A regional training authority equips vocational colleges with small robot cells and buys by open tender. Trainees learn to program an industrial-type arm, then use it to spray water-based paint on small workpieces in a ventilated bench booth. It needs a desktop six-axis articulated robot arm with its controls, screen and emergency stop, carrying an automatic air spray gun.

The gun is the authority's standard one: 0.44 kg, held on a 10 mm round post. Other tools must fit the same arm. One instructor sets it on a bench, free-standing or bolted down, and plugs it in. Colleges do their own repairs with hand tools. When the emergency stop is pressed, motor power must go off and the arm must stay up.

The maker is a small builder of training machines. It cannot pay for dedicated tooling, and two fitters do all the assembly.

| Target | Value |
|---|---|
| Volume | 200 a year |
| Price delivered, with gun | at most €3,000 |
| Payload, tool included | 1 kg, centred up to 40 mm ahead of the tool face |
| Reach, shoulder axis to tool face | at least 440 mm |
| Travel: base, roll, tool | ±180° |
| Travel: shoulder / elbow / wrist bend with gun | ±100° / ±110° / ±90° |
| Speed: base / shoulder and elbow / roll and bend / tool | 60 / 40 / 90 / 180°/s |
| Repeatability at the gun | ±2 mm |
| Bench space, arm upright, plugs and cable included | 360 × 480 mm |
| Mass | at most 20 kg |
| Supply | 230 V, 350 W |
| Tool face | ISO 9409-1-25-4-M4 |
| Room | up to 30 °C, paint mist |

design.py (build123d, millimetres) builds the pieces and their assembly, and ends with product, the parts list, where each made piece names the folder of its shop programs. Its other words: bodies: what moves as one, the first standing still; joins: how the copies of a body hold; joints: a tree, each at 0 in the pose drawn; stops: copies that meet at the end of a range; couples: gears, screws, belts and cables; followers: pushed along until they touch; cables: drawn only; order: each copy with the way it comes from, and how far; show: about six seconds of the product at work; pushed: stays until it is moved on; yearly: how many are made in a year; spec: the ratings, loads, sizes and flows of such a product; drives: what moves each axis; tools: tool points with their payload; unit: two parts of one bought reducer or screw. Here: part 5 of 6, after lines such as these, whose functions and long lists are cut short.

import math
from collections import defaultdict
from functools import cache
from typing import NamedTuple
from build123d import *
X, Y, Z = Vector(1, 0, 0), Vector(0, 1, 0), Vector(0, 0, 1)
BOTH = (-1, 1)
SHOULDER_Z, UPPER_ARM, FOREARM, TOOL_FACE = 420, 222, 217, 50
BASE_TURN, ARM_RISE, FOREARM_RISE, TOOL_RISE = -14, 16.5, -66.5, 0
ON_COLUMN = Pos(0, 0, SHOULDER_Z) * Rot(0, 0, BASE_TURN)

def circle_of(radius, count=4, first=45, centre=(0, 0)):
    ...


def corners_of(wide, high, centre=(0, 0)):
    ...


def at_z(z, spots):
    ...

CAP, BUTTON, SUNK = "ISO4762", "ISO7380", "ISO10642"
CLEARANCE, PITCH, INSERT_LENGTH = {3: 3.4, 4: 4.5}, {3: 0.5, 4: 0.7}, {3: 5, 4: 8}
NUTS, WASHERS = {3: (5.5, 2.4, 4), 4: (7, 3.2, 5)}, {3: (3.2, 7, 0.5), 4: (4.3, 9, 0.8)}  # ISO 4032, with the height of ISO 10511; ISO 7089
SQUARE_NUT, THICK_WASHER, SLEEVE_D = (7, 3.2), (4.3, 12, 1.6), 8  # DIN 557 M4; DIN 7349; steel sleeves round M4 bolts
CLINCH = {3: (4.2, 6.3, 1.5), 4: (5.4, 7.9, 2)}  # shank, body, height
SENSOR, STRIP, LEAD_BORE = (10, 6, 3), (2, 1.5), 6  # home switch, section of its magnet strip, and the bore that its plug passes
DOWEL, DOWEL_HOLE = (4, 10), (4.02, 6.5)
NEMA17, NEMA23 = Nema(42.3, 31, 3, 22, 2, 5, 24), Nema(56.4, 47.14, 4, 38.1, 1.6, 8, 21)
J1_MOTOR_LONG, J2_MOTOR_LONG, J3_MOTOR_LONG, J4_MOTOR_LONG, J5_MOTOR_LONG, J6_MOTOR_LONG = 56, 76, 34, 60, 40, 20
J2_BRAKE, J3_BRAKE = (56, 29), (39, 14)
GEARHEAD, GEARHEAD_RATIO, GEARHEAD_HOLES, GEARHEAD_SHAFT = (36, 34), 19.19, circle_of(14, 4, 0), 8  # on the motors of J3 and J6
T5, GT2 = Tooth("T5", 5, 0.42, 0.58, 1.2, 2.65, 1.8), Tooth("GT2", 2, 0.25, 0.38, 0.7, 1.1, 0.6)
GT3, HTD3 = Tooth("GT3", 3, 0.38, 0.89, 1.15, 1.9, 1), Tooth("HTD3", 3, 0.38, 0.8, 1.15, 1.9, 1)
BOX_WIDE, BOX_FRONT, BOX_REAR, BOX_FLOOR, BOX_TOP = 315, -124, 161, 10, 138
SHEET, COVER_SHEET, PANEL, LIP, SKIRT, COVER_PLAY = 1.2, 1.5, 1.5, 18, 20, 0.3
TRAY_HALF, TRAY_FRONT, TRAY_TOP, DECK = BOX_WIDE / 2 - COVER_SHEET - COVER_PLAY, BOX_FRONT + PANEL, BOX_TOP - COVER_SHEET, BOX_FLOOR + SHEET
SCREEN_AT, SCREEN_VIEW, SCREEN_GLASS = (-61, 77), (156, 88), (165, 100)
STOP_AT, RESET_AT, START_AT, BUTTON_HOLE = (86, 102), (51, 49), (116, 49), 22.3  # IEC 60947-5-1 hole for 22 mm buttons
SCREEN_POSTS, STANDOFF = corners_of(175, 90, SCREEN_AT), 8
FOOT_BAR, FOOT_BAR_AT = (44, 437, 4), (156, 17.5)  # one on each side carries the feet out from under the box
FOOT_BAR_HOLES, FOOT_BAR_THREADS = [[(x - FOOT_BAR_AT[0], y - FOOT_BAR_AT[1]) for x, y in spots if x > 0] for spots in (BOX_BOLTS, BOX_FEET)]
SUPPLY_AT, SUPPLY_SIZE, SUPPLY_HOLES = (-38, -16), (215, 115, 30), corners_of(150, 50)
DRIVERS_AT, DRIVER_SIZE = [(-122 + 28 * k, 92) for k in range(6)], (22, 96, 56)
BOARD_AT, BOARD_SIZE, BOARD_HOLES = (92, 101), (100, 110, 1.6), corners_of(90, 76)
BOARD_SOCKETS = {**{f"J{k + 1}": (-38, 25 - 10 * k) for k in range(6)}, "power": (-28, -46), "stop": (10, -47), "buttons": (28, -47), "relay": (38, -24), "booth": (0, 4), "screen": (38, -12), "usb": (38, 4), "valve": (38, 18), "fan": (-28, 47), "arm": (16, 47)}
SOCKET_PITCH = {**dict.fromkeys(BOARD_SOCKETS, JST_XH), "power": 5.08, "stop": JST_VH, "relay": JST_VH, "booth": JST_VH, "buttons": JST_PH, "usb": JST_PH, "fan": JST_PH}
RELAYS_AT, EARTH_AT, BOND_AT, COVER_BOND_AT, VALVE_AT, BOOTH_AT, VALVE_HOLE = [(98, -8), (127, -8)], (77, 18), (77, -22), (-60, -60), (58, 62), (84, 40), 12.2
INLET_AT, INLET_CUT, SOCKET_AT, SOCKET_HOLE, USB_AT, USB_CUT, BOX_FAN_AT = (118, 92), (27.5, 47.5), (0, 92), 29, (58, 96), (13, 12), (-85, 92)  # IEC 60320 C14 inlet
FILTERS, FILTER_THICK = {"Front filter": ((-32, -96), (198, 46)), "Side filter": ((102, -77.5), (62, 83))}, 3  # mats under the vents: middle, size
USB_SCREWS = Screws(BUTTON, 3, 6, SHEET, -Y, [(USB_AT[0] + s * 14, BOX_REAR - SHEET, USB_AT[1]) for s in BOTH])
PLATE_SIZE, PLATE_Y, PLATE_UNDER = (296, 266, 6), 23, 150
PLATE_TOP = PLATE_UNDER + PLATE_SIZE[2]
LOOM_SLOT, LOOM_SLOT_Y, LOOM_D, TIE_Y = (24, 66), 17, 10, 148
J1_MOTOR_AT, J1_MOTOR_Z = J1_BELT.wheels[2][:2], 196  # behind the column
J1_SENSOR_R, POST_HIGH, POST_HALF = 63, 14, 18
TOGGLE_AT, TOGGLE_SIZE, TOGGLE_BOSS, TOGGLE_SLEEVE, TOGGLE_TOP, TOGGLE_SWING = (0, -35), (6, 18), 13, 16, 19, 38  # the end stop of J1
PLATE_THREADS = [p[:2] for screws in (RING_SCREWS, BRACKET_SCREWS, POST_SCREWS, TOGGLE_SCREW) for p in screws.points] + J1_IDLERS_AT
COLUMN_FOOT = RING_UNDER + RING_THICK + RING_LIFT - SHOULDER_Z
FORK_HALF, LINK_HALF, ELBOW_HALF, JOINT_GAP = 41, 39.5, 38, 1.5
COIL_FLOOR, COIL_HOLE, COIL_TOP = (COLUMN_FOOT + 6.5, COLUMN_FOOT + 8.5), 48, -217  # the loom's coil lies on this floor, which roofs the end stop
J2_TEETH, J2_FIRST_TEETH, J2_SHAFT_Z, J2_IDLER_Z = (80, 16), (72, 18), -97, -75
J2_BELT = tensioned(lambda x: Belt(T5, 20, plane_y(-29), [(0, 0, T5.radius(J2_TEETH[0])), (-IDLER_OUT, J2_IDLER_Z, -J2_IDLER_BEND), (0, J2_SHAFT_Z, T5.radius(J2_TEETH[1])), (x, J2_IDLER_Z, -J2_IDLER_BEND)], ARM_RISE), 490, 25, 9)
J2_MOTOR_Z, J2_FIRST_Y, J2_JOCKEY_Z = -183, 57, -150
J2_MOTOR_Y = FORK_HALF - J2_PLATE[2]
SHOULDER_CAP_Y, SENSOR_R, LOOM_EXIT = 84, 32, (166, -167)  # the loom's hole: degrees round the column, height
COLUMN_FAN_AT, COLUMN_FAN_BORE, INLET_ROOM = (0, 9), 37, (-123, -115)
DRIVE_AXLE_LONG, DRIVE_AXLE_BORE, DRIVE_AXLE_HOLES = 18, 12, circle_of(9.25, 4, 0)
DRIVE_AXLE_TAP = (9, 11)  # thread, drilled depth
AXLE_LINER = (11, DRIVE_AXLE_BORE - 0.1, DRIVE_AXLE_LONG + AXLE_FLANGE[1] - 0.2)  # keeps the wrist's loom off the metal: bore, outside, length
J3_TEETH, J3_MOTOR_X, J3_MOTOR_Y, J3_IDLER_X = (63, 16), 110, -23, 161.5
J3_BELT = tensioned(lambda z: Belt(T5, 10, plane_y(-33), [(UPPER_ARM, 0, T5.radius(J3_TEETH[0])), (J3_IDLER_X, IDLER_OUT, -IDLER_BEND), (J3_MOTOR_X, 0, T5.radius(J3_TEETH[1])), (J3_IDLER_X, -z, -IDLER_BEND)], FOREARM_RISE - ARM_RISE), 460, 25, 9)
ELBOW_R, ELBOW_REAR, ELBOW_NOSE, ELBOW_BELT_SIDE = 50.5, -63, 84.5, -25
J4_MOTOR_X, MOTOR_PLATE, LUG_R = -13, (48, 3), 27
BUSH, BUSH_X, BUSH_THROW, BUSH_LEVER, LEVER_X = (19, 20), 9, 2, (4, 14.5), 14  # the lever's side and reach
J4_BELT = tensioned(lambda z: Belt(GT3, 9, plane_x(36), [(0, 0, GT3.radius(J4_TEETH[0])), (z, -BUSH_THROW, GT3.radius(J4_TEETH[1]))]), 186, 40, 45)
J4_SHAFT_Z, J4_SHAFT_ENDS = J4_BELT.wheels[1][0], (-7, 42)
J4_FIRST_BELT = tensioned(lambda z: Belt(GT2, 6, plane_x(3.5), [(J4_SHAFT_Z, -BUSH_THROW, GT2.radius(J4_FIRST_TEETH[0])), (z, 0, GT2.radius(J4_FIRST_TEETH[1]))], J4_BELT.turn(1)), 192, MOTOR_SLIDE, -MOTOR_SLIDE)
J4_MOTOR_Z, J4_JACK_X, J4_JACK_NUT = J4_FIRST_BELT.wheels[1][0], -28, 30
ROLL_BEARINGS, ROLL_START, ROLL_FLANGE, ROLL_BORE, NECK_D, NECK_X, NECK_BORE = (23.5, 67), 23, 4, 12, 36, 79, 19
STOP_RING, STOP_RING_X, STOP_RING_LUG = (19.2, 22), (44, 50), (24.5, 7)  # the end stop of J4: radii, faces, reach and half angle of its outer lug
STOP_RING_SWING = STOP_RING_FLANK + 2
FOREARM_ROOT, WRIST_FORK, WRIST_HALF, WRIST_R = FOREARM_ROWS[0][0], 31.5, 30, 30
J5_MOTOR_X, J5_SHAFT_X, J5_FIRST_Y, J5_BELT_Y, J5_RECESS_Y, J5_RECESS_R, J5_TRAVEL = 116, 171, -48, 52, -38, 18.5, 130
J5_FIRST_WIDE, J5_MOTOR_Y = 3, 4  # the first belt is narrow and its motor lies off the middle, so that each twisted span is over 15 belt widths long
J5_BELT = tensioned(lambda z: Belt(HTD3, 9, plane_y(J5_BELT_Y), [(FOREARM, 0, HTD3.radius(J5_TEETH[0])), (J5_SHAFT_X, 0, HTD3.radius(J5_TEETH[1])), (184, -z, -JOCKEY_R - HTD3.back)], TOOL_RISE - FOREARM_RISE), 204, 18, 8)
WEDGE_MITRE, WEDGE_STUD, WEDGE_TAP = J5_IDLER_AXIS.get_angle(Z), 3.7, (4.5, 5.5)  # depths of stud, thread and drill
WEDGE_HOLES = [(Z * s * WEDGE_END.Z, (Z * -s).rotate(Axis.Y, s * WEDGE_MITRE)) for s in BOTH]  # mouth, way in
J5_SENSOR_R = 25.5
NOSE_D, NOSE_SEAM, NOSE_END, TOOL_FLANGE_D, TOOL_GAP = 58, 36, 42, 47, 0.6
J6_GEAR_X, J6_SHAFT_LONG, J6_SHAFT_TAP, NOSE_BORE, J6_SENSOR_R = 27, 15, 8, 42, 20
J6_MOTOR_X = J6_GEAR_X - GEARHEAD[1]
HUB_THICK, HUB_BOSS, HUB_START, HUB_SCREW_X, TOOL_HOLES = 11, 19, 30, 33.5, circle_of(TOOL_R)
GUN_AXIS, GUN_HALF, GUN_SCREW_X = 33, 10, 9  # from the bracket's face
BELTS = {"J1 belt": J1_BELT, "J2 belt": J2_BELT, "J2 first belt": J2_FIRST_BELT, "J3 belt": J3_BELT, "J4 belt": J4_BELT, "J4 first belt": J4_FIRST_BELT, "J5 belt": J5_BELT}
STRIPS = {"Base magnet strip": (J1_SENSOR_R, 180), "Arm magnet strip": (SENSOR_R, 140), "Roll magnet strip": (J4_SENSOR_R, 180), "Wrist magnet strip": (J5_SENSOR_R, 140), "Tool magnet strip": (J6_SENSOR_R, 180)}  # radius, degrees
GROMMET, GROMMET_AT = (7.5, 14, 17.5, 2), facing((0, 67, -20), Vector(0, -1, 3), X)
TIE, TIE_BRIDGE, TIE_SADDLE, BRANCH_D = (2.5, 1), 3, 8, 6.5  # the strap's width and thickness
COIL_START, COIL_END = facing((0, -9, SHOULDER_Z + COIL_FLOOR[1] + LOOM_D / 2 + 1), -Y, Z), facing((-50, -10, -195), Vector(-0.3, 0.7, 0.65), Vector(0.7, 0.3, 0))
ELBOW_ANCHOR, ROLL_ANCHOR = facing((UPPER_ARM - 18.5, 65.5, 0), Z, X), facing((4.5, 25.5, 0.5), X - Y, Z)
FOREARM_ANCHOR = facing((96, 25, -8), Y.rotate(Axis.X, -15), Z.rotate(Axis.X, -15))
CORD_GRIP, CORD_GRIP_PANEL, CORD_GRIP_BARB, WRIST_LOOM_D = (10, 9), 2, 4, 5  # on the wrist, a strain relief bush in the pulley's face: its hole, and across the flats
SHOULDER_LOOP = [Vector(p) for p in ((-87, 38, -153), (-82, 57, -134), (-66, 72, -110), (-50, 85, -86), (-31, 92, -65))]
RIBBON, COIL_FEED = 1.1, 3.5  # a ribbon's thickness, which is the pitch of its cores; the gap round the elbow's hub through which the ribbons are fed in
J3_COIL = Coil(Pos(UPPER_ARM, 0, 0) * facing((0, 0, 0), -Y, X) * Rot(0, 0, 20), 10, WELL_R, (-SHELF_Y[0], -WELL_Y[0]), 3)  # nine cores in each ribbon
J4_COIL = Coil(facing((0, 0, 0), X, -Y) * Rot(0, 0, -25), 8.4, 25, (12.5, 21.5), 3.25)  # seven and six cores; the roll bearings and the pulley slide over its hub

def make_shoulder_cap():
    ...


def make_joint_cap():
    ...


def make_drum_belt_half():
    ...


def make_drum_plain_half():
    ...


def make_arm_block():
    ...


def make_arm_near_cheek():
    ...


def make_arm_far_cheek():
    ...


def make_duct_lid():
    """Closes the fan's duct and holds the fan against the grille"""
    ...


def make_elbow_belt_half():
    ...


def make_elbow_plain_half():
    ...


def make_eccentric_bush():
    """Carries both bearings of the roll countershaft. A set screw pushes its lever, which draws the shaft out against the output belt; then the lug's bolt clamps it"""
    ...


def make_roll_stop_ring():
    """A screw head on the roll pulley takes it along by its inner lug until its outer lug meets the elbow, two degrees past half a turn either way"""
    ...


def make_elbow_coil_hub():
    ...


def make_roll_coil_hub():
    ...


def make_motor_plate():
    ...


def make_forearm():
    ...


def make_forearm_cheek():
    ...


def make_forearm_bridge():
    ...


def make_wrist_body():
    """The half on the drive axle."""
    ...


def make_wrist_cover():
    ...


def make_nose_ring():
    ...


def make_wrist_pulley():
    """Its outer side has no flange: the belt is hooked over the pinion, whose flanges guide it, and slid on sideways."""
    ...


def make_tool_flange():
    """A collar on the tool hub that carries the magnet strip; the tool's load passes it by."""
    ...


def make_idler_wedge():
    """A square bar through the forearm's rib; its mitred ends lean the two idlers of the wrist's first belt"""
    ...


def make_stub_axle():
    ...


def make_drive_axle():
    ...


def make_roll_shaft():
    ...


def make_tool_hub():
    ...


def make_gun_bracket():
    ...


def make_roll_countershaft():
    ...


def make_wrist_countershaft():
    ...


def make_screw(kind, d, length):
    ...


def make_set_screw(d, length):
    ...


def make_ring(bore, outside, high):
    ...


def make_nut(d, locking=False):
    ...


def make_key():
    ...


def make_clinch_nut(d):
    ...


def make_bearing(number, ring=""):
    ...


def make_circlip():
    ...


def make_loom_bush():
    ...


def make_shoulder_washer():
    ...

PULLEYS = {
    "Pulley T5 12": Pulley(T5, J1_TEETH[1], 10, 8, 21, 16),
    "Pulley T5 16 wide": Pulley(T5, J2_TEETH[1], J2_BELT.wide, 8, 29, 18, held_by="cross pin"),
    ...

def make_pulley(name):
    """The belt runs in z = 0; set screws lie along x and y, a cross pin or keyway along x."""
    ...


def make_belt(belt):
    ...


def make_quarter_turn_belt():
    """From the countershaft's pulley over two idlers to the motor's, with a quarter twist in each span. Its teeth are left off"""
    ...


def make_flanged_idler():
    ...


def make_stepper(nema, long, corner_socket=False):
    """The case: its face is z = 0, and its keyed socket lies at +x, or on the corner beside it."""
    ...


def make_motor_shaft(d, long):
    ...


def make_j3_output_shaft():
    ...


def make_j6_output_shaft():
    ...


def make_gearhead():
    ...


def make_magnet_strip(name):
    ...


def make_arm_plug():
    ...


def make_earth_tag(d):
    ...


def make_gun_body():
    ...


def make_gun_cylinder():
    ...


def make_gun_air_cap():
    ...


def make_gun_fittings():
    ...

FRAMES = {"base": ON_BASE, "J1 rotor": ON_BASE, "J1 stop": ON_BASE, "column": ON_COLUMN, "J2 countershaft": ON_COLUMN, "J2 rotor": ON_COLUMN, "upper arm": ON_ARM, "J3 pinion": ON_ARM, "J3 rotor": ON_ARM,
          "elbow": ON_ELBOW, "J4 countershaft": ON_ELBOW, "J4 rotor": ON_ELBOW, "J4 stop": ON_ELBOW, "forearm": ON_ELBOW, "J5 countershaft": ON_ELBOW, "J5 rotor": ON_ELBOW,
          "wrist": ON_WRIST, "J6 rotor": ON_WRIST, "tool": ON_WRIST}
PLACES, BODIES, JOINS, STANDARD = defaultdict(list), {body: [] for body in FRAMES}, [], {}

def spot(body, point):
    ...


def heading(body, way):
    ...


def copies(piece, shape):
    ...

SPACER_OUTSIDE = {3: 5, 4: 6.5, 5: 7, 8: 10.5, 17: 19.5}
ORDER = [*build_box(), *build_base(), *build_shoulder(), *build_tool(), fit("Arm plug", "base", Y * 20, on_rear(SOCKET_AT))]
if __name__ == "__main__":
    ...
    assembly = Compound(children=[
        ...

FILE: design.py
        *copies("J3 gearhead", make_gearhead()),  # J3 gearhead
        *copies("J3 output shaft", make_j3_output_shaft()),  # J3 output shaft
        *copies("J3 brake", make_ring(0, *J3_BRAKE)),  # J3 brake
        *copies("J3 motor shaft", make_motor_shaft(NEMA17.shaft, GEARHEAD[1] - 8.5)),  # J3 motor shaft
        *copies("J3 motor", make_stepper(NEMA17, J3_MOTOR_LONG, corner_socket=True)),  # J3 motor
        *copies("Key", make_key()),  # Key
        *copies("Arm far cheek", make_arm_far_cheek()),  # Arm far cheek
        *copies("Duct lid", make_duct_lid()),  # Duct lid
        *copies("Arm near cheek", make_arm_near_cheek()),  # Arm near cheek
        *copies("Drum belt half", make_drum_belt_half()),  # Drum belt half
        *copies("Drum plain half", make_drum_plain_half()),  # Drum plain half
        *copies("Arm magnet strip", make_magnet_strip("Arm magnet strip")),  # Arm magnet strip
        *copies("Stub axle", make_stub_axle()),  # Stub axle
        *copies("Loom bush", make_loom_bush()),  # Loom bush
        *copies("Arm block", make_arm_block()),  # Arm block
        *copies("Pulley T5 16", make_pulley("Pulley T5 16")),  # Pulley T5 16
        *copies("J4 motor shaft", make_motor_shaft(NEMA17.shaft, NEMA17.shaft_long)),  # J4 motor shaft
        *copies("J4 motor", make_stepper(NEMA17, J4_MOTOR_LONG)),  # J4 motor
        *copies("Motor plate", make_motor_plate()),  # Motor plate
        *copies("Pulley GT2 18", make_pulley("Pulley GT2 18")),  # Pulley GT2 18
        *copies("J4 first belt", make_belt(J4_FIRST_BELT)),  # J4 first belt
        *copies("Eccentric bush", make_eccentric_bush()),  # Eccentric bush
        *copies("Roll countershaft", make_roll_countershaft()),  # Roll countershaft
        *copies("Pulley GT2 80", make_pulley("Pulley GT2 80")),  # Pulley GT2 80
        *copies("Pulley GT3 16", make_pulley("Pulley GT3 16")),  # Pulley GT3 16
        *copies("Elbow plain half", make_elbow_plain_half()),  # Elbow plain half
        *copies("J5 motor shaft", make_motor_shaft(NEMA17.shaft, NEMA17.shaft_long)),  # J5 motor shaft
        *copies("J5 motor", make_stepper(NEMA17, J5_MOTOR_LONG)),  # J5 motor
        *copies("Shoulder washer", make_shoulder_washer()),  # Shoulder washer
        *copies("Pulley HTD3 13", make_pulley("Pulley HTD3 13")),  # Pulley HTD3 13
        *copies("Forearm cheek", make_forearm_cheek()),  # Forearm cheek
        *copies("Forearm", make_forearm()),  # Forearm
        *copies("Idler wedge", make_idler_wedge()),  # Idler wedge
        *copies("Roll magnet strip", make_magnet_strip("Roll magnet strip")),  # Roll magnet strip
        *copies("Wrist magnet strip", make_magnet_strip("Wrist magnet strip")),  # Wrist magnet strip
        *copies("Forearm bridge", make_forearm_bridge()),  # Forearm bridge
        *copies("J6 gearhead", make_gearhead()),  # J6 gearhead
        *copies("J6 output shaft", make_j6_output_shaft()),  # J6 output shaft
        *copies("Nose ring", make_nose_ring()),  # Nose ring
        *copies("Tool flange", make_tool_flange()),  # Tool flange
        *copies("Tool magnet strip", make_magnet_strip("Tool magnet strip")),  # Tool magnet strip
        *copies("Wrist body", make_wrist_body()),  # Wrist body
        *copies("J6 motor shaft", make_motor_shaft(NEMA17.shaft, GEARHEAD[1] - 8.5)),  # J6 motor shaft
        *copies("J6 motor", make_stepper(NEMA17, J6_MOTOR_LONG)),  # J6 motor
        *copies("Wrist cover", make_wrist_cover()),  # Wrist cover
        *copies("Wrist earth tag", make_earth_tag(3)),  # Wrist earth tag
        *copies("Drive axle", make_drive_axle()),  # Drive axle
        *copies("Tool hub", make_tool_hub()),  # Tool hub
        *copies("Wrist countershaft", make_wrist_countershaft()),  # Wrist countershaft
        *copies("Pulley HTD3 38", make_pulley("Pulley HTD3 38")),  # Pulley HTD3 38
        *copies("Pulley HTD3 14", make_pulley("Pulley HTD3 14")),  # Pulley HTD3 14
        *copies("Wrist pulley", make_wrist_pulley()),  # Wrist pulley
        *copies("J5 belt", make_belt(J5_BELT)),  # J5 belt
        *copies("Flanged idler", make_flanged_idler()),  # Flanged idler
        *copies("J5 first belt", make_quarter_turn_belt()),  # J5 first belt
        *copies("Joint cap", make_joint_cap()),  # Joint cap
        *copies("Roll shaft", make_roll_shaft()),  # Roll shaft
        *copies("Roll coil hub", make_roll_coil_hub()),  # Roll coil hub
        *copies("Elbow coil hub", make_elbow_coil_hub()),  # Elbow coil hub
        *copies("Axle liner", make_ring(*AXLE_LINER)),  # Axle liner
        *copies("Circlip", make_circlip()),  # Circlip
        *copies("Pulley GT3 48", make_pulley("Pulley GT3 48")),  # Pulley GT3 48
        *copies("Roll stop ring", make_roll_stop_ring()),  # Roll stop ring
        *copies("J4 belt", make_belt(J4_BELT)),  # J4 belt
        *copies("Elbow belt half", make_elbow_belt_half()),  # Elbow belt half
        *copies("J3 belt", make_belt(J3_BELT)),  # J3 belt
        *copies("J2 belt", make_belt(J2_BELT)),  # J2 belt
        *copies("Shoulder cap", make_shoulder_cap()),  # Shoulder cap
        *copies("Gun bracket", make_gun_bracket()),  # Gun bracket
        *copies("Spray gun body", make_gun_body()),  # Spray gun body
        *copies("Spray gun cylinder", make_gun_cylinder()),  # Spray gun cylinder
        *copies("Spray gun air cap", make_gun_air_cap()),  # Spray gun air cap
        *copies("Spray gun fittings", make_gun_fittings()),  # Spray gun fittings
        *copies("Arm plug", make_arm_plug()),  # Arm plug
        *copies("Bearing 6803 inner ring", make_bearing(6803, "inner")),  # Bearing 6803 inner ring
        *copies("Bearing 6803 outer ring", make_bearing(6803, "outer")),  # Bearing 6803 outer ring
        *copies("Bearing 6805 inner ring", make_bearing(6805, "inner")),  # Bearing 6805 inner ring
        *copies("Bearing 6805 outer ring", make_bearing(6805, "outer")),  # Bearing 6805 outer ring
        *copies("Bearing 685 inner ring", make_bearing(685, "inner")),  # Bearing 685 inner ring
        *copies("Bearing 685 outer ring", make_bearing(685, "outer")),  # Bearing 685 outer ring
        *copies("Bearing 688 inner ring", make_bearing(688, "inner")),  # Bearing 688 inner ring
        *copies("Bearing 688 outer ring", make_bearing(688, "outer")),  # Bearing 688 outer ring
        *copies("Button screw M3x6", make_screw(BUTTON, 3, 6)),  # Button screw M3x6
        *copies("Button screw M3x8", make_screw(BUTTON, 3, 8)),  # Button screw M3x8
        *copies("Button screw M4x25", make_screw(BUTTON, 4, 25)),  # Button screw M4x25
        *copies("Button screw M4x5", make_screw(BUTTON, 4, 5)),  # Button screw M4x5
        *copies("Button screw M4x8", make_screw(BUTTON, 4, 8)),  # Button screw M4x8
        *copies("Cap screw M3x10", make_screw(CAP, 3, 10)),  # Cap screw M3x10
        *copies("Cap screw M3x12", make_screw(CAP, 3, 12)),  # Cap screw M3x12
        *copies("Cap screw M3x14", make_screw(CAP, 3, 14)),  # Cap screw M3x14
        *copies("Cap screw M3x16", make_screw(CAP, 3, 16)),  # Cap screw M3x16
        *copies("Cap screw M3x18", make_screw(CAP, 3, 18)),  # Cap screw M3x18
        *copies("Cap screw M3x20", make_screw(CAP, 3, 20)),  # Cap screw M3x20
        *copies("Cap screw M3x40", make_screw(CAP, 3, 40)),  # Cap screw M3x40
        *copies("Cap screw M3x50", make_screw(CAP, 3, 50)),  # Cap screw M3x50
        *copies("Cap screw M3x6", make_screw(CAP, 3, 6)),  # Cap screw M3x6
        *copies("Cap screw M3x8", make_screw(CAP, 3, 8)),  # Cap screw M3x8
        *copies("Cap screw M4x10", make_screw(CAP, 4, 10)),  # Cap screw M4x10
        *copies("Cap screw M4x12", make_screw(CAP, 4, 12)),  # Cap screw M4x12
        *copies("Cap screw M4x16", make_screw(CAP, 4, 16)),  # Cap screw M4x16
        *copies("Cap screw M4x20", make_screw(CAP, 4, 20)),  # Cap screw M4x20
        *copies("Cap screw M4x25", make_screw(CAP, 4, 25)),  # Cap screw M4x25
        *copies("Cap screw M4x40", make_screw(CAP, 4, 40)),  # Cap screw M4x40
        *copies("Cap screw M4x45", make_screw(CAP, 4, 45)),  # Cap screw M4x45
        *copies("Cap screw M4x6", make_screw(CAP, 4, 6)),  # Cap screw M4x6
        *copies("Clinch nut M3", make_clinch_nut(3)),  # Clinch nut M3
        *copies("Clinch nut M4", make_clinch_nut(4)),  # Clinch nut M4
        *copies("Countersunk screw M3x8", make_screw(SUNK, 3, 8)),  # Countersunk screw M3x8
        *copies("Countersunk screw M4x12", make_screw(SUNK, 4, 12)),  # Countersunk screw M4x12
        *copies("Countersunk screw M4x20", make_screw(SUNK, 4, 20)),  # Countersunk screw M4x20
        *copies("Countersunk screw M4x25", make_screw(SUNK, 4, 25)),  # Countersunk screw M4x25
        *copies("Countersunk screw M4x35", make_screw(SUNK, 4, 35)),  # Countersunk screw M4x35
        *copies("Countersunk screw M4x40", make_screw(SUNK, 4, 40)),  # Countersunk screw M4x40
        *copies("Countersunk screw M4x45", make_screw(SUNK, 4, 45)),  # Countersunk screw M4x45
        *copies("Countersunk screw M4x60", make_screw(SUNK, 4, 60)),  # Countersunk screw M4x60
        *copies("Dowel", make_ring(0, *DOWEL)),  # Dowel
        *copies("Earth stud", make_ring(0, 4, 12)),  # Earth stud
        *copies("Idler bearing 608", make_bearing(608)),  # Idler bearing 608
        *copies("Idler bearing 624", make_bearing(624)),  # Idler bearing 624
        *copies("Idler bearing 698", make_bearing(698)),  # Idler bearing 698
        *copies("Insert M3x5", make_ring(3, 4, -INSERT_LENGTH[3])),  # Insert M3x5
        *copies("Insert M4x8", make_ring(4, 5, -INSERT_LENGTH[4])),  # Insert M4x8
        *copies("Lock nut M3", make_nut(3, locking=True)),  # Lock nut M3
        *copies("Lock nut M4", make_nut(4, locking=True)),  # Lock nut M4
        *copies("Nut M3", make_nut(3)),  # Nut M3
        *copies("Nut M4", make_nut(4)),  # Nut M4
        *copies("Set screw M3x16", make_set_screw(3, 16)),  # Set screw M3x16
        *copies("Set screw M3x20", make_set_screw(3, 20)),  # Set screw M3x20
        *copies("Set screw M3x3", make_set_screw(3, 3)),  # Set screw M3x3
        *copies("Set screw M3x4", make_set_screw(3, 4)),  # Set screw M3x4
        *copies("Set screw M4x16", make_set_screw(4, 16)),  # Set screw M4x16
        *copies("Set screw M4x30", make_set_screw(4, 30)),  # Set screw M4x30
        *copies("Set screw M4x4", make_set_screw(4, 4)),  # Set screw M4x4
        *copies("Set screw M4x5", make_set_screw(4, 5)),  # Set screw M4x5
        *copies("Sleeve 4x16", make_ring(4.1, SLEEVE_D, 16)),  # Sleeve 4x16
        *copies("Sleeve 4x19", make_ring(4.1, SLEEVE_D, 19)),  # Sleeve 4x19
        *copies("Sleeve 4x24", make_ring(4.1, SLEEVE_D, 24)),  # Sleeve 4x24
        *copies("Spacer 17x1.5", make_ring(17.1, SPACER_OUTSIDE[17], 1.5)),  # Spacer 17x1.5
        *copies("Spacer 3x2", make_ring(3.1, SPACER_OUTSIDE[3], 2)),  # Spacer 3x2
        *copies("Spacer 3x3", make_ring(3.1, SPACER_OUTSIDE[3], 3)),  # Spacer 3x3
        *copies("Spacer 4x1", make_ring(4.1, SPACER_OUTSIDE[4], 1)),  # Spacer 4x1
        *copies("Spacer 4x12", make_ring(4.1, SPACER_OUTSIDE[4], 12)),  # Spacer 4x12
        *copies("Spacer 4x5", make_ring(4.1, SPACER_OUTSIDE[4], 5)),  # Spacer 4x5
        *copies("Spacer 5x1", make_ring(5.1, SPACER_OUTSIDE[5], 1)),  # Spacer 5x1
        *copies("Spacer 5x7", make_ring(5.1, SPACER_OUTSIDE[5], 7)),  # Spacer 5x7
        *copies("Spacer 8x0.5", make_ring(8.1, SPACER_OUTSIDE[8], 0.5)),  # Spacer 8x0.5
        *copies("Spacer 8x2", make_ring(8.1, SPACER_OUTSIDE[8], 2)),  # Spacer 8x2
        *copies("Spacer 8x4", make_ring(8.1, SPACER_OUTSIDE[8], 4)),  # Spacer 8x4
        *copies("Standoff M3x8", make_ring(3, CLINCH[3][0], STANDOFF)),  # Standoff M3x8
        *copies("Washer M4", make_ring(*WASHERS[4])),  # Washer M4
    ])


# ================================================================ product
def threads(d, points, way, deep, male=False, pitch=None):
    return [{"male": male, "d": d, "pitch": pitch or PITCH[d], "from": list(p), "to": list(Vector(p) + way * deep)} for p in points]

def made(name, material, finish, **more):
    return {name: {"folder": name.lower().replace(" ", "_"), "material": material, "finish": finish, **more}}


def bought(name, material, finish, grams, **more):
    return {"bought": name, "material": material, "finish": finish, "grams": grams, **more}


def stepper(joint, name, nema, grams):
    holes = threads(nema.thread, at_z(0, corners_of(nema.holes, nema.holes)), -Z, 4.5 if nema.thread == 3 else 8)
    return {f"{joint} motor": bought(name, "laminated steel", "black paint", grams, threads=holes), f"{joint} motor shaft": bought(name, "stainless steel 303", "ground steel", 11 if nema is NEMA23 else 5)}


def timing_belt(form, wide, length):
    return bought(f"timing belt {form.name}, {wide} wide, endless, {round(length)} long" + ", highly flexible cords" * (form is T5), "rubber", "black rubber", round(length * wide * form.pitch / 2000, 1), flexible=True)


def button_parts(kind, name, bezel):
    return {f"{kind} barrel": bought(name, "PA6", "black plastic", 12, threads=threads(22, [(0, 0, -1)], -Z, 13, True, 1.5)), f"{kind} bezel": bought(name, "PA6", bezel, 2),
            f"{kind} nut": bought(name, "PA6", "grey plastic", 3, threads=threads(22, [(0, 0, 0)], -Z, 6, pitch=1.5)), f"{kind} contacts": bought(name, "PA6", "grey plastic", 22)}


YELLOW = "#f8cf08 plastic"
PRINTED = ["Column", "Hatch", "Sensor post", "Stop toggle", "Shoulder floor", "Bearing block", "Shoulder near cheek", "Shoulder far cheek", "Shoulder cap", "Joint cap", "Idler carrier", "Drum belt half", "Drum plain half",
           "Arm block", "Arm near cheek", "Arm far cheek", "Duct lid", "Elbow belt half", "Elbow plain half", "Eccentric bush", "Roll stop ring", "Elbow coil hub", "Roll coil hub", "Forearm", "Forearm cheek", "Forearm bridge",
           "Wrist body", "Wrist cover", "Nose ring", "Wrist pulley", "Tool flange"]
J2_UNIT = "NEMA 23 stepper motor, 56 x 76, 1.9 N m, 2.8 A, M4 face, with 24 V spring-applied brake 1 N m"
J3_UNIT = "NEMA 17 stepper motor, 42 x 34, 0.26 N m, 1.3 A, with planetary gearbox 19.19:1, 3 N m, long keyed output shaft, and 24 V spring-applied brake 0.32 N m"
J6_UNIT = "NEMA 17 stepper motor, 42 x 20, 0.14 N m, 1 A, with planetary gearbox 19.19:1, 3 N m, output shaft in two ball bearings for 100 N, its end tapped M4"
TURNTABLE, GUN, SCREEN = "aluminium ball turntable bearing 140 x 200 x 10", "automatic air spray gun, 1 mm nozzle", "7-inch serial touchscreen 800 x 480, 5 V 2.5 W"
STOP, PUSH = "emergency stop switch for a 22 mm hole, fluted 40 mm mushroom head, twist to release, two NC contacts 10 A", "push button 22 mm, momentary, flush, 1 NO, 10 A"
BOX_FAN, ARM_FAN = "axial fan 60 x 60 x 15, 24 V 2 W", "axial fan 40 x 40 x 10, 24 V 1.2 W, lead with keyed plug"
VALVE = "keyed two-pin panel socket for a 12 mm hole, with nut, 5 A"
BOOTH = "keyed eight-pin panel socket for a 12 mm hole, with nut, 2 A"

PIECES = {
    **{name: made(name, "PETG", YELLOW)[name] for name in PRINTED},
    **made("Box tray", "steel DC01", "#6c6972 paint"), **made("Box cover", "steel DC01", "#6c6972 paint"), **made("Motor bracket", "steel DC01", "black paint"),
    **made("Front panel", "aluminium 5052-H32", "black anodised"), **made("Motor plate", "aluminium 5052-H32", "aluminium"), **made("Shoulder motor plate", "aluminium 5052-H32", "aluminium"),
    **made("Base plate", "aluminium 6061-T6", "black anodised", threads=threads(4, at_z(0, PLATE_THREADS), Z, PLATE_SIZE[2])),
    **made("Stub axle", "aluminium 7075-T6", "aluminium"), **made("Roll shaft", "aluminium 7075-T6", "aluminium"), **made("Gun bracket", "aluminium 7075-T6", "aluminium"),
    **made("Shoulder idler pin", "aluminium 7075-T6", "aluminium"), **made("Elbow idler pin", "aluminium 7075-T6", "aluminium"),
    **made("Drive axle", "aluminium 7075-T6", "aluminium", threads=threads(3, at_z(DRIVE_AXLE_LONG, DRIVE_AXLE_HOLES), -Z, DRIVE_AXLE_TAP[0])),
    **made("Tool hub", "aluminium 7075-T6", "aluminium", threads=threads(4, at_z(0, TOOL_HOLES), Z, HUB_THICK) + threads(4, [(0, -HUB_BOSS / 2, TOOL_FACE - HUB_SCREW_X)], Y, (HUB_BOSS - GEARHEAD_SHAFT) / 2)),
    **made("Idler plate", "stainless steel 304", "stainless steel"),
    **made("Foot bar", "stainless steel 304", "stainless steel", threads=threads(4, at_z(0, FOOT_BAR_THREADS), Z, FOOT_BAR[2])),
    **made("Idler wedge", "stainless steel 303", "stainless steel", threads=[t for mouth, way in WEDGE_HOLES for t in threads(3, [mouth], way, WEDGE_TAP[0])]),
    **made("Shoulder countershaft", "alloy steel 42CrMo4", "zinc steel"), **made("Roll countershaft", "stainless steel 303", "stainless steel"), **made("Wrist countershaft", "stainless steel 303", "stainless steel"),
    **made("Controller board", "FR4", "green plastic"),
    **stepper("J1", "NEMA 23 stepper motor, 56 x 56, 1.2 N m, 2.8 A, M4 face", NEMA23, 690), **stepper("J2", J2_UNIT, NEMA23, 1040), **stepper("J3", J3_UNIT, NEMA17, 280),
    **stepper("J4", "NEMA 17 stepper motor, 42 x 60, 0.65 N m, 2.1 A", NEMA17, 480), **stepper("J5", "NEMA 17 stepper motor, 42 x 40, 0.42 N m, 1.7 A", NEMA17, 280), **stepper("J6", J6_UNIT, NEMA17, 140),
    "J2 brake": bought(J2_UNIT, "steel", "black paint", 300), "J3 brake": bought(J3_UNIT, "steel", "black paint", 80),
    **{f"{joint} gearhead": bought(unit, "steel", "steel", 150, threads=threads(3, at_z(0, GEARHEAD_HOLES), -Z, 6)) for joint, unit in (("J3", J3_UNIT), ("J6", J6_UNIT))},
    "J3 output shaft": bought(J3_UNIT, "steel", "ground steel", 15), "J6 output shaft": bought(J6_UNIT, "steel", "ground steel", 8, threads=threads(4, [(0, 0, J6_SHAFT_LONG)], -Z, J6_SHAFT_TAP)),
    **{name: bought(f"timing pulley {p.form.name}, {p.teeth} teeth, for a {p.belt} mm belt, bore {p.bore}, for {p.held_by}" + ", no flanges" * (not p.flange), "aluminium 6061", "black anodised" if p.form is GT3 else "aluminium", p.grams(),
                    threads=[t for way in p.screw_ways() for t in threads(p.screw(), [way * p.bore / 2 + Z * p.screw_z()], way, (p.hub - p.bore) / 2)]) for name, p in PULLEYS.items()},
    **{name: timing_belt(belt.form, belt.wide, belt.length()) for name, belt in BELTS.items()}, "J5 first belt": timing_belt(HTD3, J5_FIRST_WIDE, 324),
    "Flanged idler": bought("smooth idler for a 3 mm belt, tread 12, flanges 15, on two ball bearings, bore 3", "aluminium 6061", "aluminium", 3),
    "Square nut M4": bought("square nut DIN 557 M4", "stainless steel 304", "stainless steel", 0.9, threads=threads(4, [(0, 0, 0)], Z, SQUARE_NUT[1])),
    "Thick washer M4": bought("thick washer DIN 7349 4.3", "stainless steel 304", "stainless steel", 1.2), "Key": bought("parallel key DIN6885 A 2 x 2 x 16, steel C45", "steel", "steel", 0.5),
    "Spring pin": bought("slotted spring pin ISO 8752 3 x 16, heavy duty, 6.32 kN", "spring steel", "blackened steel", 0.55, flexible=True),
    **{name: bought(f"flexible magnet strip {STRIP[0]} x {STRIP[1]}, one pole on each face, cut {radius * math.radians(angle):.0f} long", "rubber", "black rubber", round(radius * math.radians(angle) / 100, 1)) for name, (radius, angle) in STRIPS.items()},
    "Axle liner": bought("PTFE tube 12 x 11, cut to length", "PTFE", "white plastic", 0.8),
    "Loom connector": bought("wire-to-wire connector pair, 10 poles, 2 mm pitch, 2 A, keyed and latched", "PA6", "black plastic", 1.5),
    "Coil tie": bought("nylon tie 2.5 x 100, 80 N", "PA6", "black plastic", 0.2, flexible=True), "Branch tie": bought("nylon tie 2.5 x 80, 80 N", "PA6", "black plastic", 0.2, flexible=True),
    "Strain relief bush": bought("strain relief bushing, hole 10 x 9, round cord 5", "PA6", "black plastic", 1),
    "Shoulder washer": bought("shoulder washer for M3, shank 4 x 5, flange 6 x 1", "stainless steel 303", "stainless steel", 0.4),
    "Turntable outer ring": bought(TURNTABLE, "aluminium", "#8d8994 anodised", 205), "Turntable inner ring": bought(TURNTABLE, "aluminium", "#8d8994 anodised", 195),
    "Circlip": bought("shaft circlip DIN 471 17 x 1, groove 16.2 x 1.1", "spring steel", "blackened steel", 0.8, flexible=True),
    "Loom bush": bought("nylon snap bush for cables, 18 mm hole, 12 grip", "PA6", "black plastic", 0.8),
    "Slot grommet": bought("oval rubber grommet for a 24 x 66 slot in a 6 mm plate", "rubber", "black rubber", 3), "Loom tie": bought("nylon tie 2.5 wide, 80 N, cut short", "PA6", "black plastic", 0.2, flexible=True),
    "Loom grommet": bought("slit rubber grommet, bore 7.5, for a 14 mm hole in a 2 mm wall", "rubber", "black rubber", 0.6),
    "Valve socket": bought(VALVE, "zinc", "nickel", 6, threads=threads(12, [(0, 0, 0)], -Z, 9, True, 1)), "Valve socket nut": bought(VALVE, "brass", "nickel", 1, threads=threads(12, [(0, 0, 0)], Z, 2.5, pitch=1)),
    "Booth socket": bought(BOOTH, "zinc", "nickel", 7, threads=threads(12, [(0, 0, 0)], -Z, 9, True, 1)), "Booth socket nut": bought(BOOTH, "brass", "nickel", 1, threads=threads(12, [(0, 0, 0)], Z, 2.5, pitch=1)),
    **{name: bought(f"polyamide filter mat {FILTER_THICK} thick, with self-adhesive edge, {wide} x {deep}, with pull tab", "PA6", "black plastic", round(wide * deep / 500)) for name, (_, (wide, deep)) in FILTERS.items()},
    "Home switch": bought("Hall-effect switch, potted, 10 x 6 x 3, 5 V, open collector, 4 mT, lead with keyed plug", "epoxy", "black plastic", 1),
    "Box foot": bought("rubber foot 20 x 6, screw hole M4 with a steel sleeve moulded in, 9 kg", "rubber", "black rubber", 2), "Plate foot": bought("rubber foot 25 x 12, bore 6.6", "rubber", "black rubber", 6),
    "Power supply": bought("enclosed power supply 24 V 350 W, 14.6 A, 215 x 115 x 30", "aluminium", "aluminium", 760, threads=threads(4, at_z(0, SUPPLY_HOLES), Z, 5)),
    "Stepper driver": bought("two-phase step and direction driver, 18 to 36 V, 4 A peak", "aluminium", "black paint", 150),
    "Motor relay": bought("flange-mount power relay, 24 V coil, 30 A contact", "PBT", "black plastic", 35),
    "Mains inlet": bought("IEC C14 appliance inlet with two-pole switch and 4 A fuse, 250 V, screwed", "PA6", "black plastic", 28),
    "Earth tag": bought("earth ring terminal M4", "copper", "tin", 0.6), "Wrist earth tag": bought("earth ring terminal M3", "copper", "tin", 0.5),
    "Earth lock washer": bought("toothed lock washer DIN 6798 A 4.3", "stainless steel 304", "stainless steel", 0.12),
    "Arm socket": bought("circular flange socket, size 28, 37 pins, 5 A, keyed", "zinc", "nickel", 45, threads=threads(28, [(0, 0, 4)], Z, 11, True, 1.5)),
    "Arm plug": bought("circular cable plug, size 28, 37 pins, 5 A, keyed, with cable clamp", "zinc", "nickel", 70, threads=threads(28, [(0, 0, 7)], Z, 8, pitch=1.5)),
    "USB port": bought("panel-mount USB type B to serial adapter, 3.3 V", "PVC", "black plastic", 15, threads=threads(3, [(p[0] - USB_AT[0], 0, 0) for p in USB_SCREWS.points], -Z, 6)),
    "Screen glass": bought(SCREEN, "glass", "#4a44c8 paint", 190), "Screen board": bought(SCREEN, "FR4", "green plastic", 90),
    **button_parts("Stop button", STOP, "#e89a20 plastic"), "Stop button head": bought(STOP, "PA6", "#c0161c plastic", 14),
    **button_parts("Push button", PUSH, "chrome"), "Reset button cap": bought(PUSH, "PC", "#b0101e plastic", 2), "Start button cap": bought(PUSH, "PC", "#0c9460 plastic", 2),
    "Box fan frame": bought(BOX_FAN, "PBT", "black plastic", 24), "Box fan rotor": bought(BOX_FAN, "PBT", "black plastic", 16),
    "Arm fan frame": bought(ARM_FAN, "PBT", "black plastic", 10), "Arm fan rotor": bought(ARM_FAN, "PBT", "black plastic", 7),
    "Spray gun body": bought(GUN, "aluminium", "nickel", 190, threads=threads(4, [(GUN_SCREW_X, GUN_HALF, 0)], -Y, 5)), "Spray gun cylinder": bought(GUN, "brass", "chrome", 140),
    "Spray gun air cap": bought(GUN, "brass", "chrome", 70), "Spray gun fittings": bought(GUN, "brass", "chrome", 40),
    **STANDARD,
}


def hinge(name, on, moves, point, way, travel=None, pose=0):
    return {"name": name, "type": "hinge", "on": on, "moves": moves, "at": spot(moves, point), "axis": heading(moves, way), **({"range": [-travel - pose, travel - pose]} if travel else {})}


def belted(follows, drives, follower, driver, belt):
    return {"follows": follows, "drive": drives, "between": [follower, driver], "belt": f"{belt}-1"}


def ratio(*stages):
    return math.prod(wheel / pinion for wheel, pinion in stages)


def stepped(joint, holding, current, gearing, efficiency, speed, brake=False):
    """current is the share of the motor's rated current that its driver is set to, which keeps the prints cool and the belts' teeth within their load.
    Running, a motor gives 0.8 of its holding torque; the drive is rated at 0.8 of that. The motors of J4, J5 and J6 make 1.7, 2.8 and 1.1 W, and come to 60 degrees at most.
    The shoulder's motor and brake make 19 W. The fan's 1.8 l/s leave them in air 8 degrees over the room's, and with the plate they come to 62 degrees at most in a room of 25.
    As in other arms of this size, J1 and J4 to J6 have no brake: with the power off they can be turned by hand, and the wrist sinks until its tool hangs down."""
    peak = 0.8 * holding * current * gearing * efficiency
    return {"joint": joint, "by": [f"{joint} motor-1", f"{joint} motor shaft-1"], "rated": round(0.8 * peak, 2), "peak": round(peak, 2), "speed": speed, "brake": brake}


def course(runs):
    """Runs of (body, point, point, ...) as stops of body, place and direction."""
    stops = [(body, Vector(spot(body, p))) for body, *points in runs for p in points]
    legs = [(b - a).normalized() for (_, a), (_, b) in zip(stops, stops[1:])]
    return [(body, p, (before + after).normalized()) for (body, p), before, after in zip(stops, legs[:1] + legs, legs + legs[-1:])]


def strand(d, stops, finish):
    return {"d": d, "finish": finish, "through": [[body, [round(v, 2) for v in p], [round(v, 3) for v in way]] for body, p, way in stops]}


def cable(d, *runs, finish="black rubber"):
    return strand(d, course(runs), finish)


def leads(colours, d, side, *runs, plug=None):
    """Single wires that lie next to each other along side."""
    step, stops = Vector(heading(runs[0][0], side)) * d, course(runs)
    wires = [strand(d, [(body, p + step * (k - (len(colours) - 1) / 2), way) for body, p, way in stops], f"{colour} plastic") for k, colour in enumerate(colours)]
    if plug is None:
        return wires
    body, p, way = stops[plug]
    return [*wires, strand(4.5, [(body, p + way * 4 * s, way) for s in BOTH], "white plastic")]


def coil_point(k):
    """The loom's coil on the column's floor, at each eighth of a turn. It climbs over its own start, and its second turn lies inside the first."""
    radius = max(58 - 4 * k, 46.5) if k < 8 else max(60 - 2 * k, 36)
    return Vector(*circle_of(radius, 1, 180 - 45 * k)[0], SHOULDER_Z + COIL_FLOOR[1] + LOOM_D / 2 + min(max(3 * k - 6, 0), LOOM_D + 1))


def ribbons(coil, inner, outer, *end):
    """A coil's two ribbons, from the hub on the inner body to where their cores are gathered on the outer one."""
    into = FRAMES[inner].inverse() * FRAMES[outer]
    layers = [coil.points(layer) for layer in (0, 1)]
    half = len(layers[0]) // 2
    return [cable(RIBBON, (inner, *[(into * Pos(p)).position for p in points[:half]]), (outer, *points[half:], *end), finish="grey plastic") for points in layers]


def on_board(socket, pin=0):
    """Pins count from the socket's middle."""
    return BOARD_AT[0] + BOARD_SOCKETS[socket][0] + pin * SOCKET_PITCH[socket], BOARD_AT[1] + BOARD_SOCKETS[socket][1], BOX_FLOOR + STANDOFF + BOARD_SIZE[2] + 1


def on_supply(terminal):
    """Terminals 0 to 2 are plus, 3 to 5 minus, then earth, neutral and live."""
    return SUPPLY_AT[0] + SUPPLY_SIZE[0] / 2 - 9, SUPPLY_AT[1] + 9.5 * (terminal - 4), DECK + 16


def on_driver(k, along):
    return DRIVERS_AT[k][0] + 3, DRIVERS_AT[k][1] + along, DECK + DRIVER_SIZE[2]


def on_relay(k, i, j):
    return RELAYS_AT[k][0] + 8 * i, RELAYS_AT[k][1] + 10 * j, DECK + 36


def arch(d, start, end, colour, leaves=Z, arrives=Z, reach=45):
    """A wire in the box, curving from one terminal to another."""
    a, b = Vector(start), Vector(end)
    curve = Edge.make_bezier(a, a + leaves * (reach + max((b - a).dot(leaves), 0) * (leaves == arrives)), b + arrives * (reach + max((a - b).dot(arrives), 0) * (leaves == arrives)), b)
    return strand(d, [("base", curve @ (k / 6), curve % (k / 6)) for k in range(7)], f"{colour} plastic")


# Rails and what hangs on them:
#   230 V, 2 A: inlet (switch, fuse) to the supply's L and N; earth to its own stud; supply and cover are bonded to a second one.
#     From that stud a core of the loom earths the J6 gearbox, and through it the tool hub and the gun, so that spraying cannot charge them. The arm is for water-based paints.
#   24 V motor rail, 14.6 A: supply, the contacts of two relays in series (30 A), six drivers (4 A peak each); each driver feeds its motor by four cores through the arm socket (5 A a pin).
#   24 V logic rail, 2 A: supply to the controller board, which fuses it and feeds the three fans, the 5 V converter and the stop rail.
#   24 V stop rail, 0.7 A: through the stop button's first contact, and by the booth socket through the hand unit's stop button and the door switch, which the enabling switch bridges,
#     to the coils of both relays, the brakes of J2 and J3 and the valve socket, each switched by an output of the board.
#     Each button thus drops both relays, sets the brakes and shuts the valve; the stop button's second contact tells the controller, which waits for reset.
#     The door switch's second contact must be closed for full speed. A wire from behind the relays shows the board whether either has welded.
#     The solenoid valve for the gun's trigger air plugs into that socket; it belongs, with hoses and pressure pot, to the spray supply, which is not part of the robot.
#   5 V, 1 A: from the board to the screen, the drivers' step and direction inputs and six home switches, each of which has its own input.
#   The loom sheds a plugged lead at each motor, brake, switch and fan on its way through the centres of J1, J2, J3 and J4. It is 37 loose, fine-stranded, thin-walled cores in a braid:
#     0.5 mm2 (1.4 thick) for the motors of J1 and J2, 0.25 (1.1) for the other motors, supplies and earth, 0.14 (0.9) for signals.
#     J1 winds and unwinds a coil of two turns, 0.7 m long, which lies on the column's floor and is tied at both ends.
#     J3 and J4 each wind and unwind a coil of two ribbons of 0.25 mm2 cores, 0.33 m long, fixed in a hub at one end and tied at the other. Beyond the coils the cores are parted and lie in the braid.
#     From the forearm's window a wrapped loop runs outside the fork, clear of the wrist's nose, into the hollow drive axle, so J5 only twists it.
#     It parts in the shoulder's outside loop and under the elbow's far cap, where the connectors pull out on their tails; the plugs pass the axles one after another.
BUTTON_BACK, INLET_BACK, SOCKET_BACK = BOX_FRONT + 45, BOX_REAR - 30, BOX_REAR - 12
PAIR, TRIPLE, PHASES = ("red", "black"), ("red", "white", "black"), ("black", "green", "red", "blue")
REAR_BRANCH, BASE_BRANCH, COLUMN_BRANCH, SHOULDER_BRANCH = (0, 160, 145), (0, 23.5, 164.5), (-55, 0, -185), (-1, 73, -43)
ARM_BRANCH, ELBOW_BRANCH, FOREARM_BRANCH, WRIST_BRANCH = (174, 51, 29), (1, 31.5, 0.5), (93, 16.5, -6), (-24, 24, 0)
OVER_J6_MOTOR = [(-29.5, 20.5, 3), (-30.5, 11, 9), (-30.5, 1, 16), (-29.5, 0, 20.5), (-26, 0, 22.3), (-18, 0, 22), (-7, 0, 21.9)]
PLUG_TAILS = [[(-18.5, 64, -4), (-18, 64, -12.5), (-13, 63.5, -20.5), (-2.5, 64, -25), (6, 64.5, -23), (11.5, 64.5, -15.5), (12.5, 64.5, -7)],  # from the J3 axis
              [(-18.5, 67, -4), (-18.5, 67.5, -12.5), (-13.5, 68, -20.5), (-3, 69, -23.5), (5.5, 70.5, -21.5), (11, 72, -14.5), (12.5, 73, -7)]]
SOCKET_TAILS = [[(-36, 58.5, 26), (-22, 62.5, 24), (-7.5, 64, 25.5), (6, 65, 22.5), (11.5, 65, 15), (12.5, 64.5, 7)],
                [(-33.5, 53, 29.5), (-21.5, 63, 30), (-6.5, 67, 21), (4.5, 69, 18.5), (10, 71.5, 13.5), (12.5, 73, 7)]]
J3_COIL_END, J4_COIL_END = ELBOW_ANCHOR.position + Z * TIE_SADDLE / 2, (9, 20.5, 0)
WRIST_LOOP = [(96, 39, -14), (92, 48, -27), (95, 48, -49), (110, 42, -63), (126, 44, -67), (141, 48, -64), (153, 54, -55), (166, 68, -38), (183, 86, -19), (201, 85, -8), (211, 77, -3), (FOREARM, 64, 0)]
CABLES = [
    arch(2.5, (INLET_AT[0] - 7, INLET_BACK, INLET_AT[1] - 15.5), on_supply(8), "brown", -Y),
    arch(2.5, (INLET_AT[0] + 7, INLET_BACK, INLET_AT[1] - 15.5), on_supply(7), "blue", -Y),
    arch(2.5, (INLET_AT[0], INLET_BACK, INLET_AT[1] - 11.5), (EARTH_AT[0], EARTH_AT[1] + 11, DECK + 0.8), "green", -Y),
    arch(2.5, (BOND_AT[0], BOND_AT[1] + 11, DECK + 0.8), on_supply(6), "green", reach=28),
    arch(2.5, (COVER_BOND_AT[0] + 11, COVER_BOND_AT[1], TRAY_TOP - 0.8), (BOND_AT[0], BOND_AT[1] + 8, DECK + 0.8), "green", -Z, reach=100),  # long enough to lift the cover off
    arch(3, on_supply(0), on_relay(0, -1, -1), "red", reach=30), arch(3, on_relay(0, -1, 1), on_relay(1, -1, -1), "red", reach=20), arch(3, on_relay(1, -1, 1), on_driver(5, 6), "red"), arch(3, on_supply(3), on_driver(5, 12), "black", reach=55),
    *[arch(3, on_driver(k, along), on_driver(k + 1, along), colour, reach=20) for k in range(5) for along, colour in ((6, "red"), (12, "black"))],
    arch(2, on_supply(1), on_board("power", -0.5), "red"), arch(2, on_supply(4), on_board("power", 0.5), "black"),
    *[arch(1.7, on_relay(k, 1, s), on_board("relay", 3 * k - 1.5 + s / 2), "orange", reach=30) for k in (0, 1) for s in BOTH],
    arch(1.5, on_relay(1, -1, 1), on_board("relay"), "white", reach=30),  # shows the board whether the motor rail is live
    *[arch(1.7, (STOP_AT[0] + 9 * i, BUTTON_BACK, STOP_AT[1] + 12 * j), on_board("stop", i + j / 2), "orange", Y, reach=80) for i in BOTH for j in BOTH],
    *[arch(1.5, (at[0] + 9 * j, BUTTON_BACK, at[1] + 12), on_board("buttons", i + j / 2), "white", Y, reach=60) for i, at in zip(BOTH, (RESET_AT, START_AT)) for j in BOTH],
    arch(3.5, (SCREEN_AT[0] + 68, TRAY_FRONT + STANDOFF + 8, SCREEN_AT[1]), on_board("screen"), "grey", Y, reach=70),
    arch(3.5, (USB_AT[0], BOX_REAR - SHEET - 32, USB_AT[1]), on_board("usb"), "grey", -Y, reach=35),
    *[arch(1.2, (BOX_FAN_AT[0] + 30, BOX_REAR - 10, BOX_FAN_AT[1] + 20 + s), on_board("fan", s / 2), colour, Vector(0.9, -0.44, 0), reach=70) for s, colour in zip(BOTH, PAIR)],
    *[arch(3, on_board(f"J{k + 1}"), on_driver(k, -34), "grey", reach=45 - 3.6 * k) for k in range(6)],
    *[arch(4, on_driver(k, 24), (SOCKET_AT[0] + u, SOCKET_BACK, SOCKET_AT[1] + v), "black", Z, -Y, 18 + 4 * abs(k - 4)) for k, (u, v) in enumerate(circle_of(8, 6, 60))],
    *[arch(1.5, (VALVE_AT[0] + 2 * s, BOX_REAR - 13, VALVE_AT[1]), on_board("valve", s / 2), colour, -Y, reach=25) for s, colour in zip(BOTH, PAIR)],
    arch(4, (BOOTH_AT[0], BOX_REAR - 13, BOOTH_AT[1]), on_board("booth"), "grey", -Y, reach=25),
    arch(4.5, on_board("arm"), (SOCKET_AT[0], SOCKET_BACK, SOCKET_AT[1]), "grey", Z, -Y),
    arch(1.5, (BOND_AT[0], BOND_AT[1] + 6, DECK + 0.8), (SOCKET_AT[0], SOCKET_BACK, SOCKET_AT[1] + 12), "green", Z, -Y, 80),
    # the main loom: plug, under the plate, up through J1, out of the column, into the far cheek, through the axles of J2 and J3 and the roll shaft, and over to the wrist
    cable(LOOM_D, ("base", (0, 209, 92), (0, 222, 92), (0, 241, 97), (0, 256, 111), (0, 261, 131), (0, 256, 150), (0, 241, 165), (0, 222, 170), (0, 202, 165), (0, 188, 154), (0, 175, 146.5), REAR_BRANCH)),
    cable(LOOM_D, ("base", REAR_BRANCH, (0, 140, 145), (0, 90, 144), (0, 65, 143.2), (0, 49, 144.2), (0, 40.5, 147), (0, 33, 152.5), BASE_BRANCH)),
    cable(LOOM_D, ("base", BASE_BRANCH, (0, 15.5, 175.5), (0, 7.5, 181.5), (0, -2.5, 185), (-1, -18, 185.5), (-7, -30.5, 185.5), (-20, -40.5, 185), (-36.5, -42.5, 184.5), (-52, -35, 184.5), (-62, -17, 184.5), (-58.5, 16, 184.5), *map(coil_point, range(1, 7))),
          ("column", *[(ON_COLUMN.inverse() * Pos(coil_point(k))).position for k in range(7, 15)], (-19, -37, -221), (-41, -25, -208), COIL_END.position, COLUMN_BRANCH)),
    cable(LOOM_D, ("column", COLUMN_BRANCH, (-64, 9.5, -175), (-78.5, 22, -166), *SHOULDER_LOOP, (-13, 85, -51.5), SHOULDER_BRANCH)),
    cable(14, ("column", *SHOULDER_LOOP)),  # spiral wrap over the three connectors
    cable(7.5, ("column", SHOULDER_BRANCH, (0, 70, -32), GROMMET_AT.position, (0, 60.5, -8.5), (0, 47, -0.5)),
          ("upper arm", (1, 27, 0), (11, 12, 4), (30, 6, 16), (50, 13, 27), (68, 19.5, 30.5), (84, 27, 30.7), (100, 37, 30.7), (118, 46, 30.7), (145, 48, 30), ARM_BRANCH)),
    *[cable(3.5, ("upper arm", ARM_BRANCH, *[(UPPER_ARM + x, y, z) for x, y, z in tail])) for tail in SOCKET_TAILS],
    *[cable(3.5, ("upper arm", *[(UPPER_ARM + x, y, z) for x, y, z in tail])) for tail in PLUG_TAILS],
    cable(BRANCH_D, ("upper arm", J3_COIL_END - Z * TIE_SADDLE, J3_COIL_END)),
    *ribbons(J3_COIL, "elbow", "upper arm", (UPPER_ARM - 16, 58, 17.5), (UPPER_ARM - 18, 63.5, 10.5), J3_COIL_END),
    cable(BRANCH_D, ("elbow", (0, 54, 0), (0, 46, 0), (0, 38, 0), ELBOW_BRANCH)),
    cable(5.5, ("elbow", ELBOW_BRANCH, ROLL_ANCHOR.position, J4_COIL_END)),
    *ribbons(J4_COIL, "forearm", "elbow", J4_COIL_END),
    cable(5.5, ("forearm", (17, 0, 0), (55, 0, 0), (72.5, -3, 1), (81.5, 0, -1), (89.5, 9.5, -5), FOREARM_BRANCH)),
    cable(BRANCH_D, ("forearm", FOREARM_BRANCH, FOREARM_ANCHOR.position, *WRIST_LOOP)),
    cable(WRIST_LOOM_D, ("forearm", WRIST_LOOP[-1]), ("wrist", (0, 49, 0))),
    cable(4, ("wrist", (0, 49, 0), (2.5, 42.5, 0), (2.5, 35.5, 0), (-1.5, 28, 0), (-10, 23.5, 0), WRIST_BRANCH)),
    # J1: motor and home switch
    cable(4.5, ("base", REAR_BRANCH, (0, 170, 153), (0, 173, 172), (0, 174, 205), (0, 174, 225), (0, 171, 239), (0, 164, 245), (0, 157, 247))),
    *leads(TRIPLE, 1, X + Y, ("base", BASE_BRANCH, (18, 5, 161), (25, -25, 161), (26, -47, 163), (17, -61, 168), (10, -J1_SENSOR_R, 168.5), (5, -J1_SENSOR_R, 168.5)), plug=2),
    # J2: motor, fan, brake and home switch
    cable(4.5, ("column", COLUMN_BRANCH, (-46, -4, -165), (-35, -16, -144), (-21, -24, -138), (-8, -30, -142), (0, -33, -152))),
    *leads(PAIR, 1.2, Y, ("column", COLUMN_BRANCH, (-50, 7, -160), (-42, 9, -145), (-31, 9, -139), (-20, COLUMN_FAN_AT[1], -138)), plug=2),
    *leads(PAIR, 1.5, Z, ("column", COLUMN_BRANCH, (-47, -22, -182), (-43, -42, -183), (-28, -50, -183)), plug=1),
    *leads(TRIPLE, 1, X, ("column", SHOULDER_BRANCH, (0, 63, -46.5), (0, 58, -42), (0, 55, -34), (0, 50, -SENSOR_R), (0, FORK_HALF + 3, -SENSOR_R)), plug=2),
    # J3: motor, brake, fan and home switch
    cable(3.5, ("upper arm", ARM_BRANCH, (168, 47, 14), (154, 51, 4), (143, 49.5, 2), (135.7, 43, 2))),
    *leads(PAIR, 1.2, Y, ("upper arm", ARM_BRANCH, (172, 48, 8), (160, 47, -4), (144, 50, -5), (129.3, 50, -3)), plug=2),
    *leads(PAIR, 1.2, X, ("upper arm", ARM_BRANCH, (176, 46, 21), (177, 44.5, 10), (179, 45, 2), (184, 47, -3), (187, 53, -4)), plug=2),
    *leads(TRIPLE, 1, Z, ("upper arm", ARM_BRANCH, (176, 46.5, 30), (186, 44.2, 31), (196, 43, SENSOR_R), (204, 41, SENSOR_R), (UPPER_ARM - 5, 41, SENSOR_R)), plug=2),
    # J4: motor and home switch
    cable(3.5, ("elbow", ELBOW_BRANCH, (-10, 29, 0), (-25, 28.5, 0), (-52, 28.5, 0), (-62, 28.5, 0), (-72, 28, 7), (-74, 25, 21), (-72, 20, 32), (-70, 11.3, 35), (-69, 3.4, 31.2), (-68, 0, 24)), finish="#501010 plastic"),
    *leads(TRIPLE, 1, Z, ("elbow", ELBOW_BRANCH, (15, 29.8, 3), (40, 29.2, 7), (59, 28.3, 10), (68, 26, 10), (76, 24.9, 9), (ELBOW_NOSE - 3, 24.9, 9)), plug=4),
    # J5 and J6: motors and home switches
    *leads(PHASES, 1.2, Z, ("forearm", FOREARM_BRANCH, (101, 20, -2.5), (109, 24.5, 0), (122, 28, 0), (135, 31, 0), (142, 35.5, 0), (147, 36.3, 0), (150.5, 33, 0), (151, 24 + J5_MOTOR_Y, 0))),
    *leads(TRIPLE, 1, Z, ("wrist", WRIST_BRANCH, (-30, 21, 0), (-31.5, 4, 0), (-31, -14, 0), (-29.5, -21, 0), (-26.5, -24, 0), (-J5_SENSOR_R, 3 - WRIST_HALF, 0)), plug=2),
    *leads(PHASES, 1.2, Y, ("wrist", WRIST_BRANCH, (-30, 22, -3), (-30.5, 11, -13), (-29, 3, -22), (-26.5, 0.5, -27.5), (-23, 0, -28), (-22, 0, -24))),
    *leads(TRIPLE, 1, Y, ("wrist", WRIST_BRANCH, *OVER_J6_MOTOR, (27, 0, 21), (NOSE_END - 3, 0, J6_SENSOR_R)), plug=3),
    cable(1, ("wrist", WRIST_BRANCH, *[(x, y + 2.2, z) for x, y, z in OVER_J6_MOTOR], (27, 2.2, 21.5), (32, 2.2, 21.3), (35.2, 2.2, 18.3), (34.3, 2, 15.2), (31.8, 1.6, 14)), finish="green plastic"),
]

product = {
    "name": "Desktop six-axis robot arm with spray gun and control box",
    "yearly": 200,
    "pieces": PIECES,
    "bodies": BODIES,
    "joins": JOINS,

    "joints": [
        hinge("J1", "base", "column", (0, 0, COLUMN_FOOT - 5), Z, 180, BASE_TURN),
        hinge("J2", "column", "upper arm", (0, 0, 0), Y, 115, 90 - ARM_RISE),
        hinge("J3", "upper arm", "elbow", (0, 0, 0), Y, 130, ARM_RISE - FOREARM_RISE),
        hinge("J4", "elbow", "forearm", (ROLL_BEARINGS[1], 0, 0), X, 180),
        # The nose meets the bridge over the countershaft just beyond J5's travel. With the gun on, the controller's tool data stop it at 105 either way.
        hinge("J5", "forearm", "wrist", (0, 0, 0), Y, J5_TRAVEL, FOREARM_RISE - TOOL_RISE),
        hinge("J6", "wrist", "tool", (J6_GEAR_X, 0, 0), X, 180),
        hinge("J1 rotor", "base", "J1 rotor", (*J1_MOTOR_AT, J1_MOTOR_Z), Z),
        hinge("J2 countershaft", "column", "J2 countershaft", (0, 0, J2_SHAFT_Z), Y),
        hinge("J2 rotor", "column", "J2 rotor", (0, J2_MOTOR_Y, J2_MOTOR_Z), Y),
        hinge("J3 pinion", "upper arm", "J3 pinion", (J3_MOTOR_X, J3_MOTOR_Y, 0), Y),
        hinge("J3 rotor", "upper arm", "J3 rotor", (J3_MOTOR_X, J3_MOTOR_Y + GEARHEAD[1], 0), Y),
        hinge("J4 countershaft", "elbow", "J4 countershaft", (BUSH_X, BUSH_THROW, J4_SHAFT_Z), X),
        hinge("J4 rotor", "elbow", "J4 rotor", (J4_MOTOR_X, 0, J4_MOTOR_Z), X),
        hinge("J5 countershaft", "forearm", "J5 countershaft", (J5_SHAFT_X, 0, 0), Y),
        hinge("J5 rotor", "forearm", "J5 rotor", (J5_MOTOR_X, J5_MOTOR_Y, 0), X),
        hinge("J6 rotor", "wrist", "J6 rotor", (J6_MOTOR_X, 0, 0), X),
        hinge("J1 stop", "base", "J1 stop", (*TOGGLE_AT, PLATE_TOP + TOGGLE_SLEEVE / 2), Z, TOGGLE_SWING),
        hinge("J4 stop", "elbow", "J4 stop", (sum(STOP_RING_X) / 2, 0, 0), X, STOP_RING_SWING),
    ],
    "followers": [{"joint": "J1 stop", "between": ["Stop toggle-1", "Column-1"], "pushed": True}, {"joint": "J4 stop", "between": ["Roll stop ring-1", "Cap screw M4x6-1"], "pushed": True}],
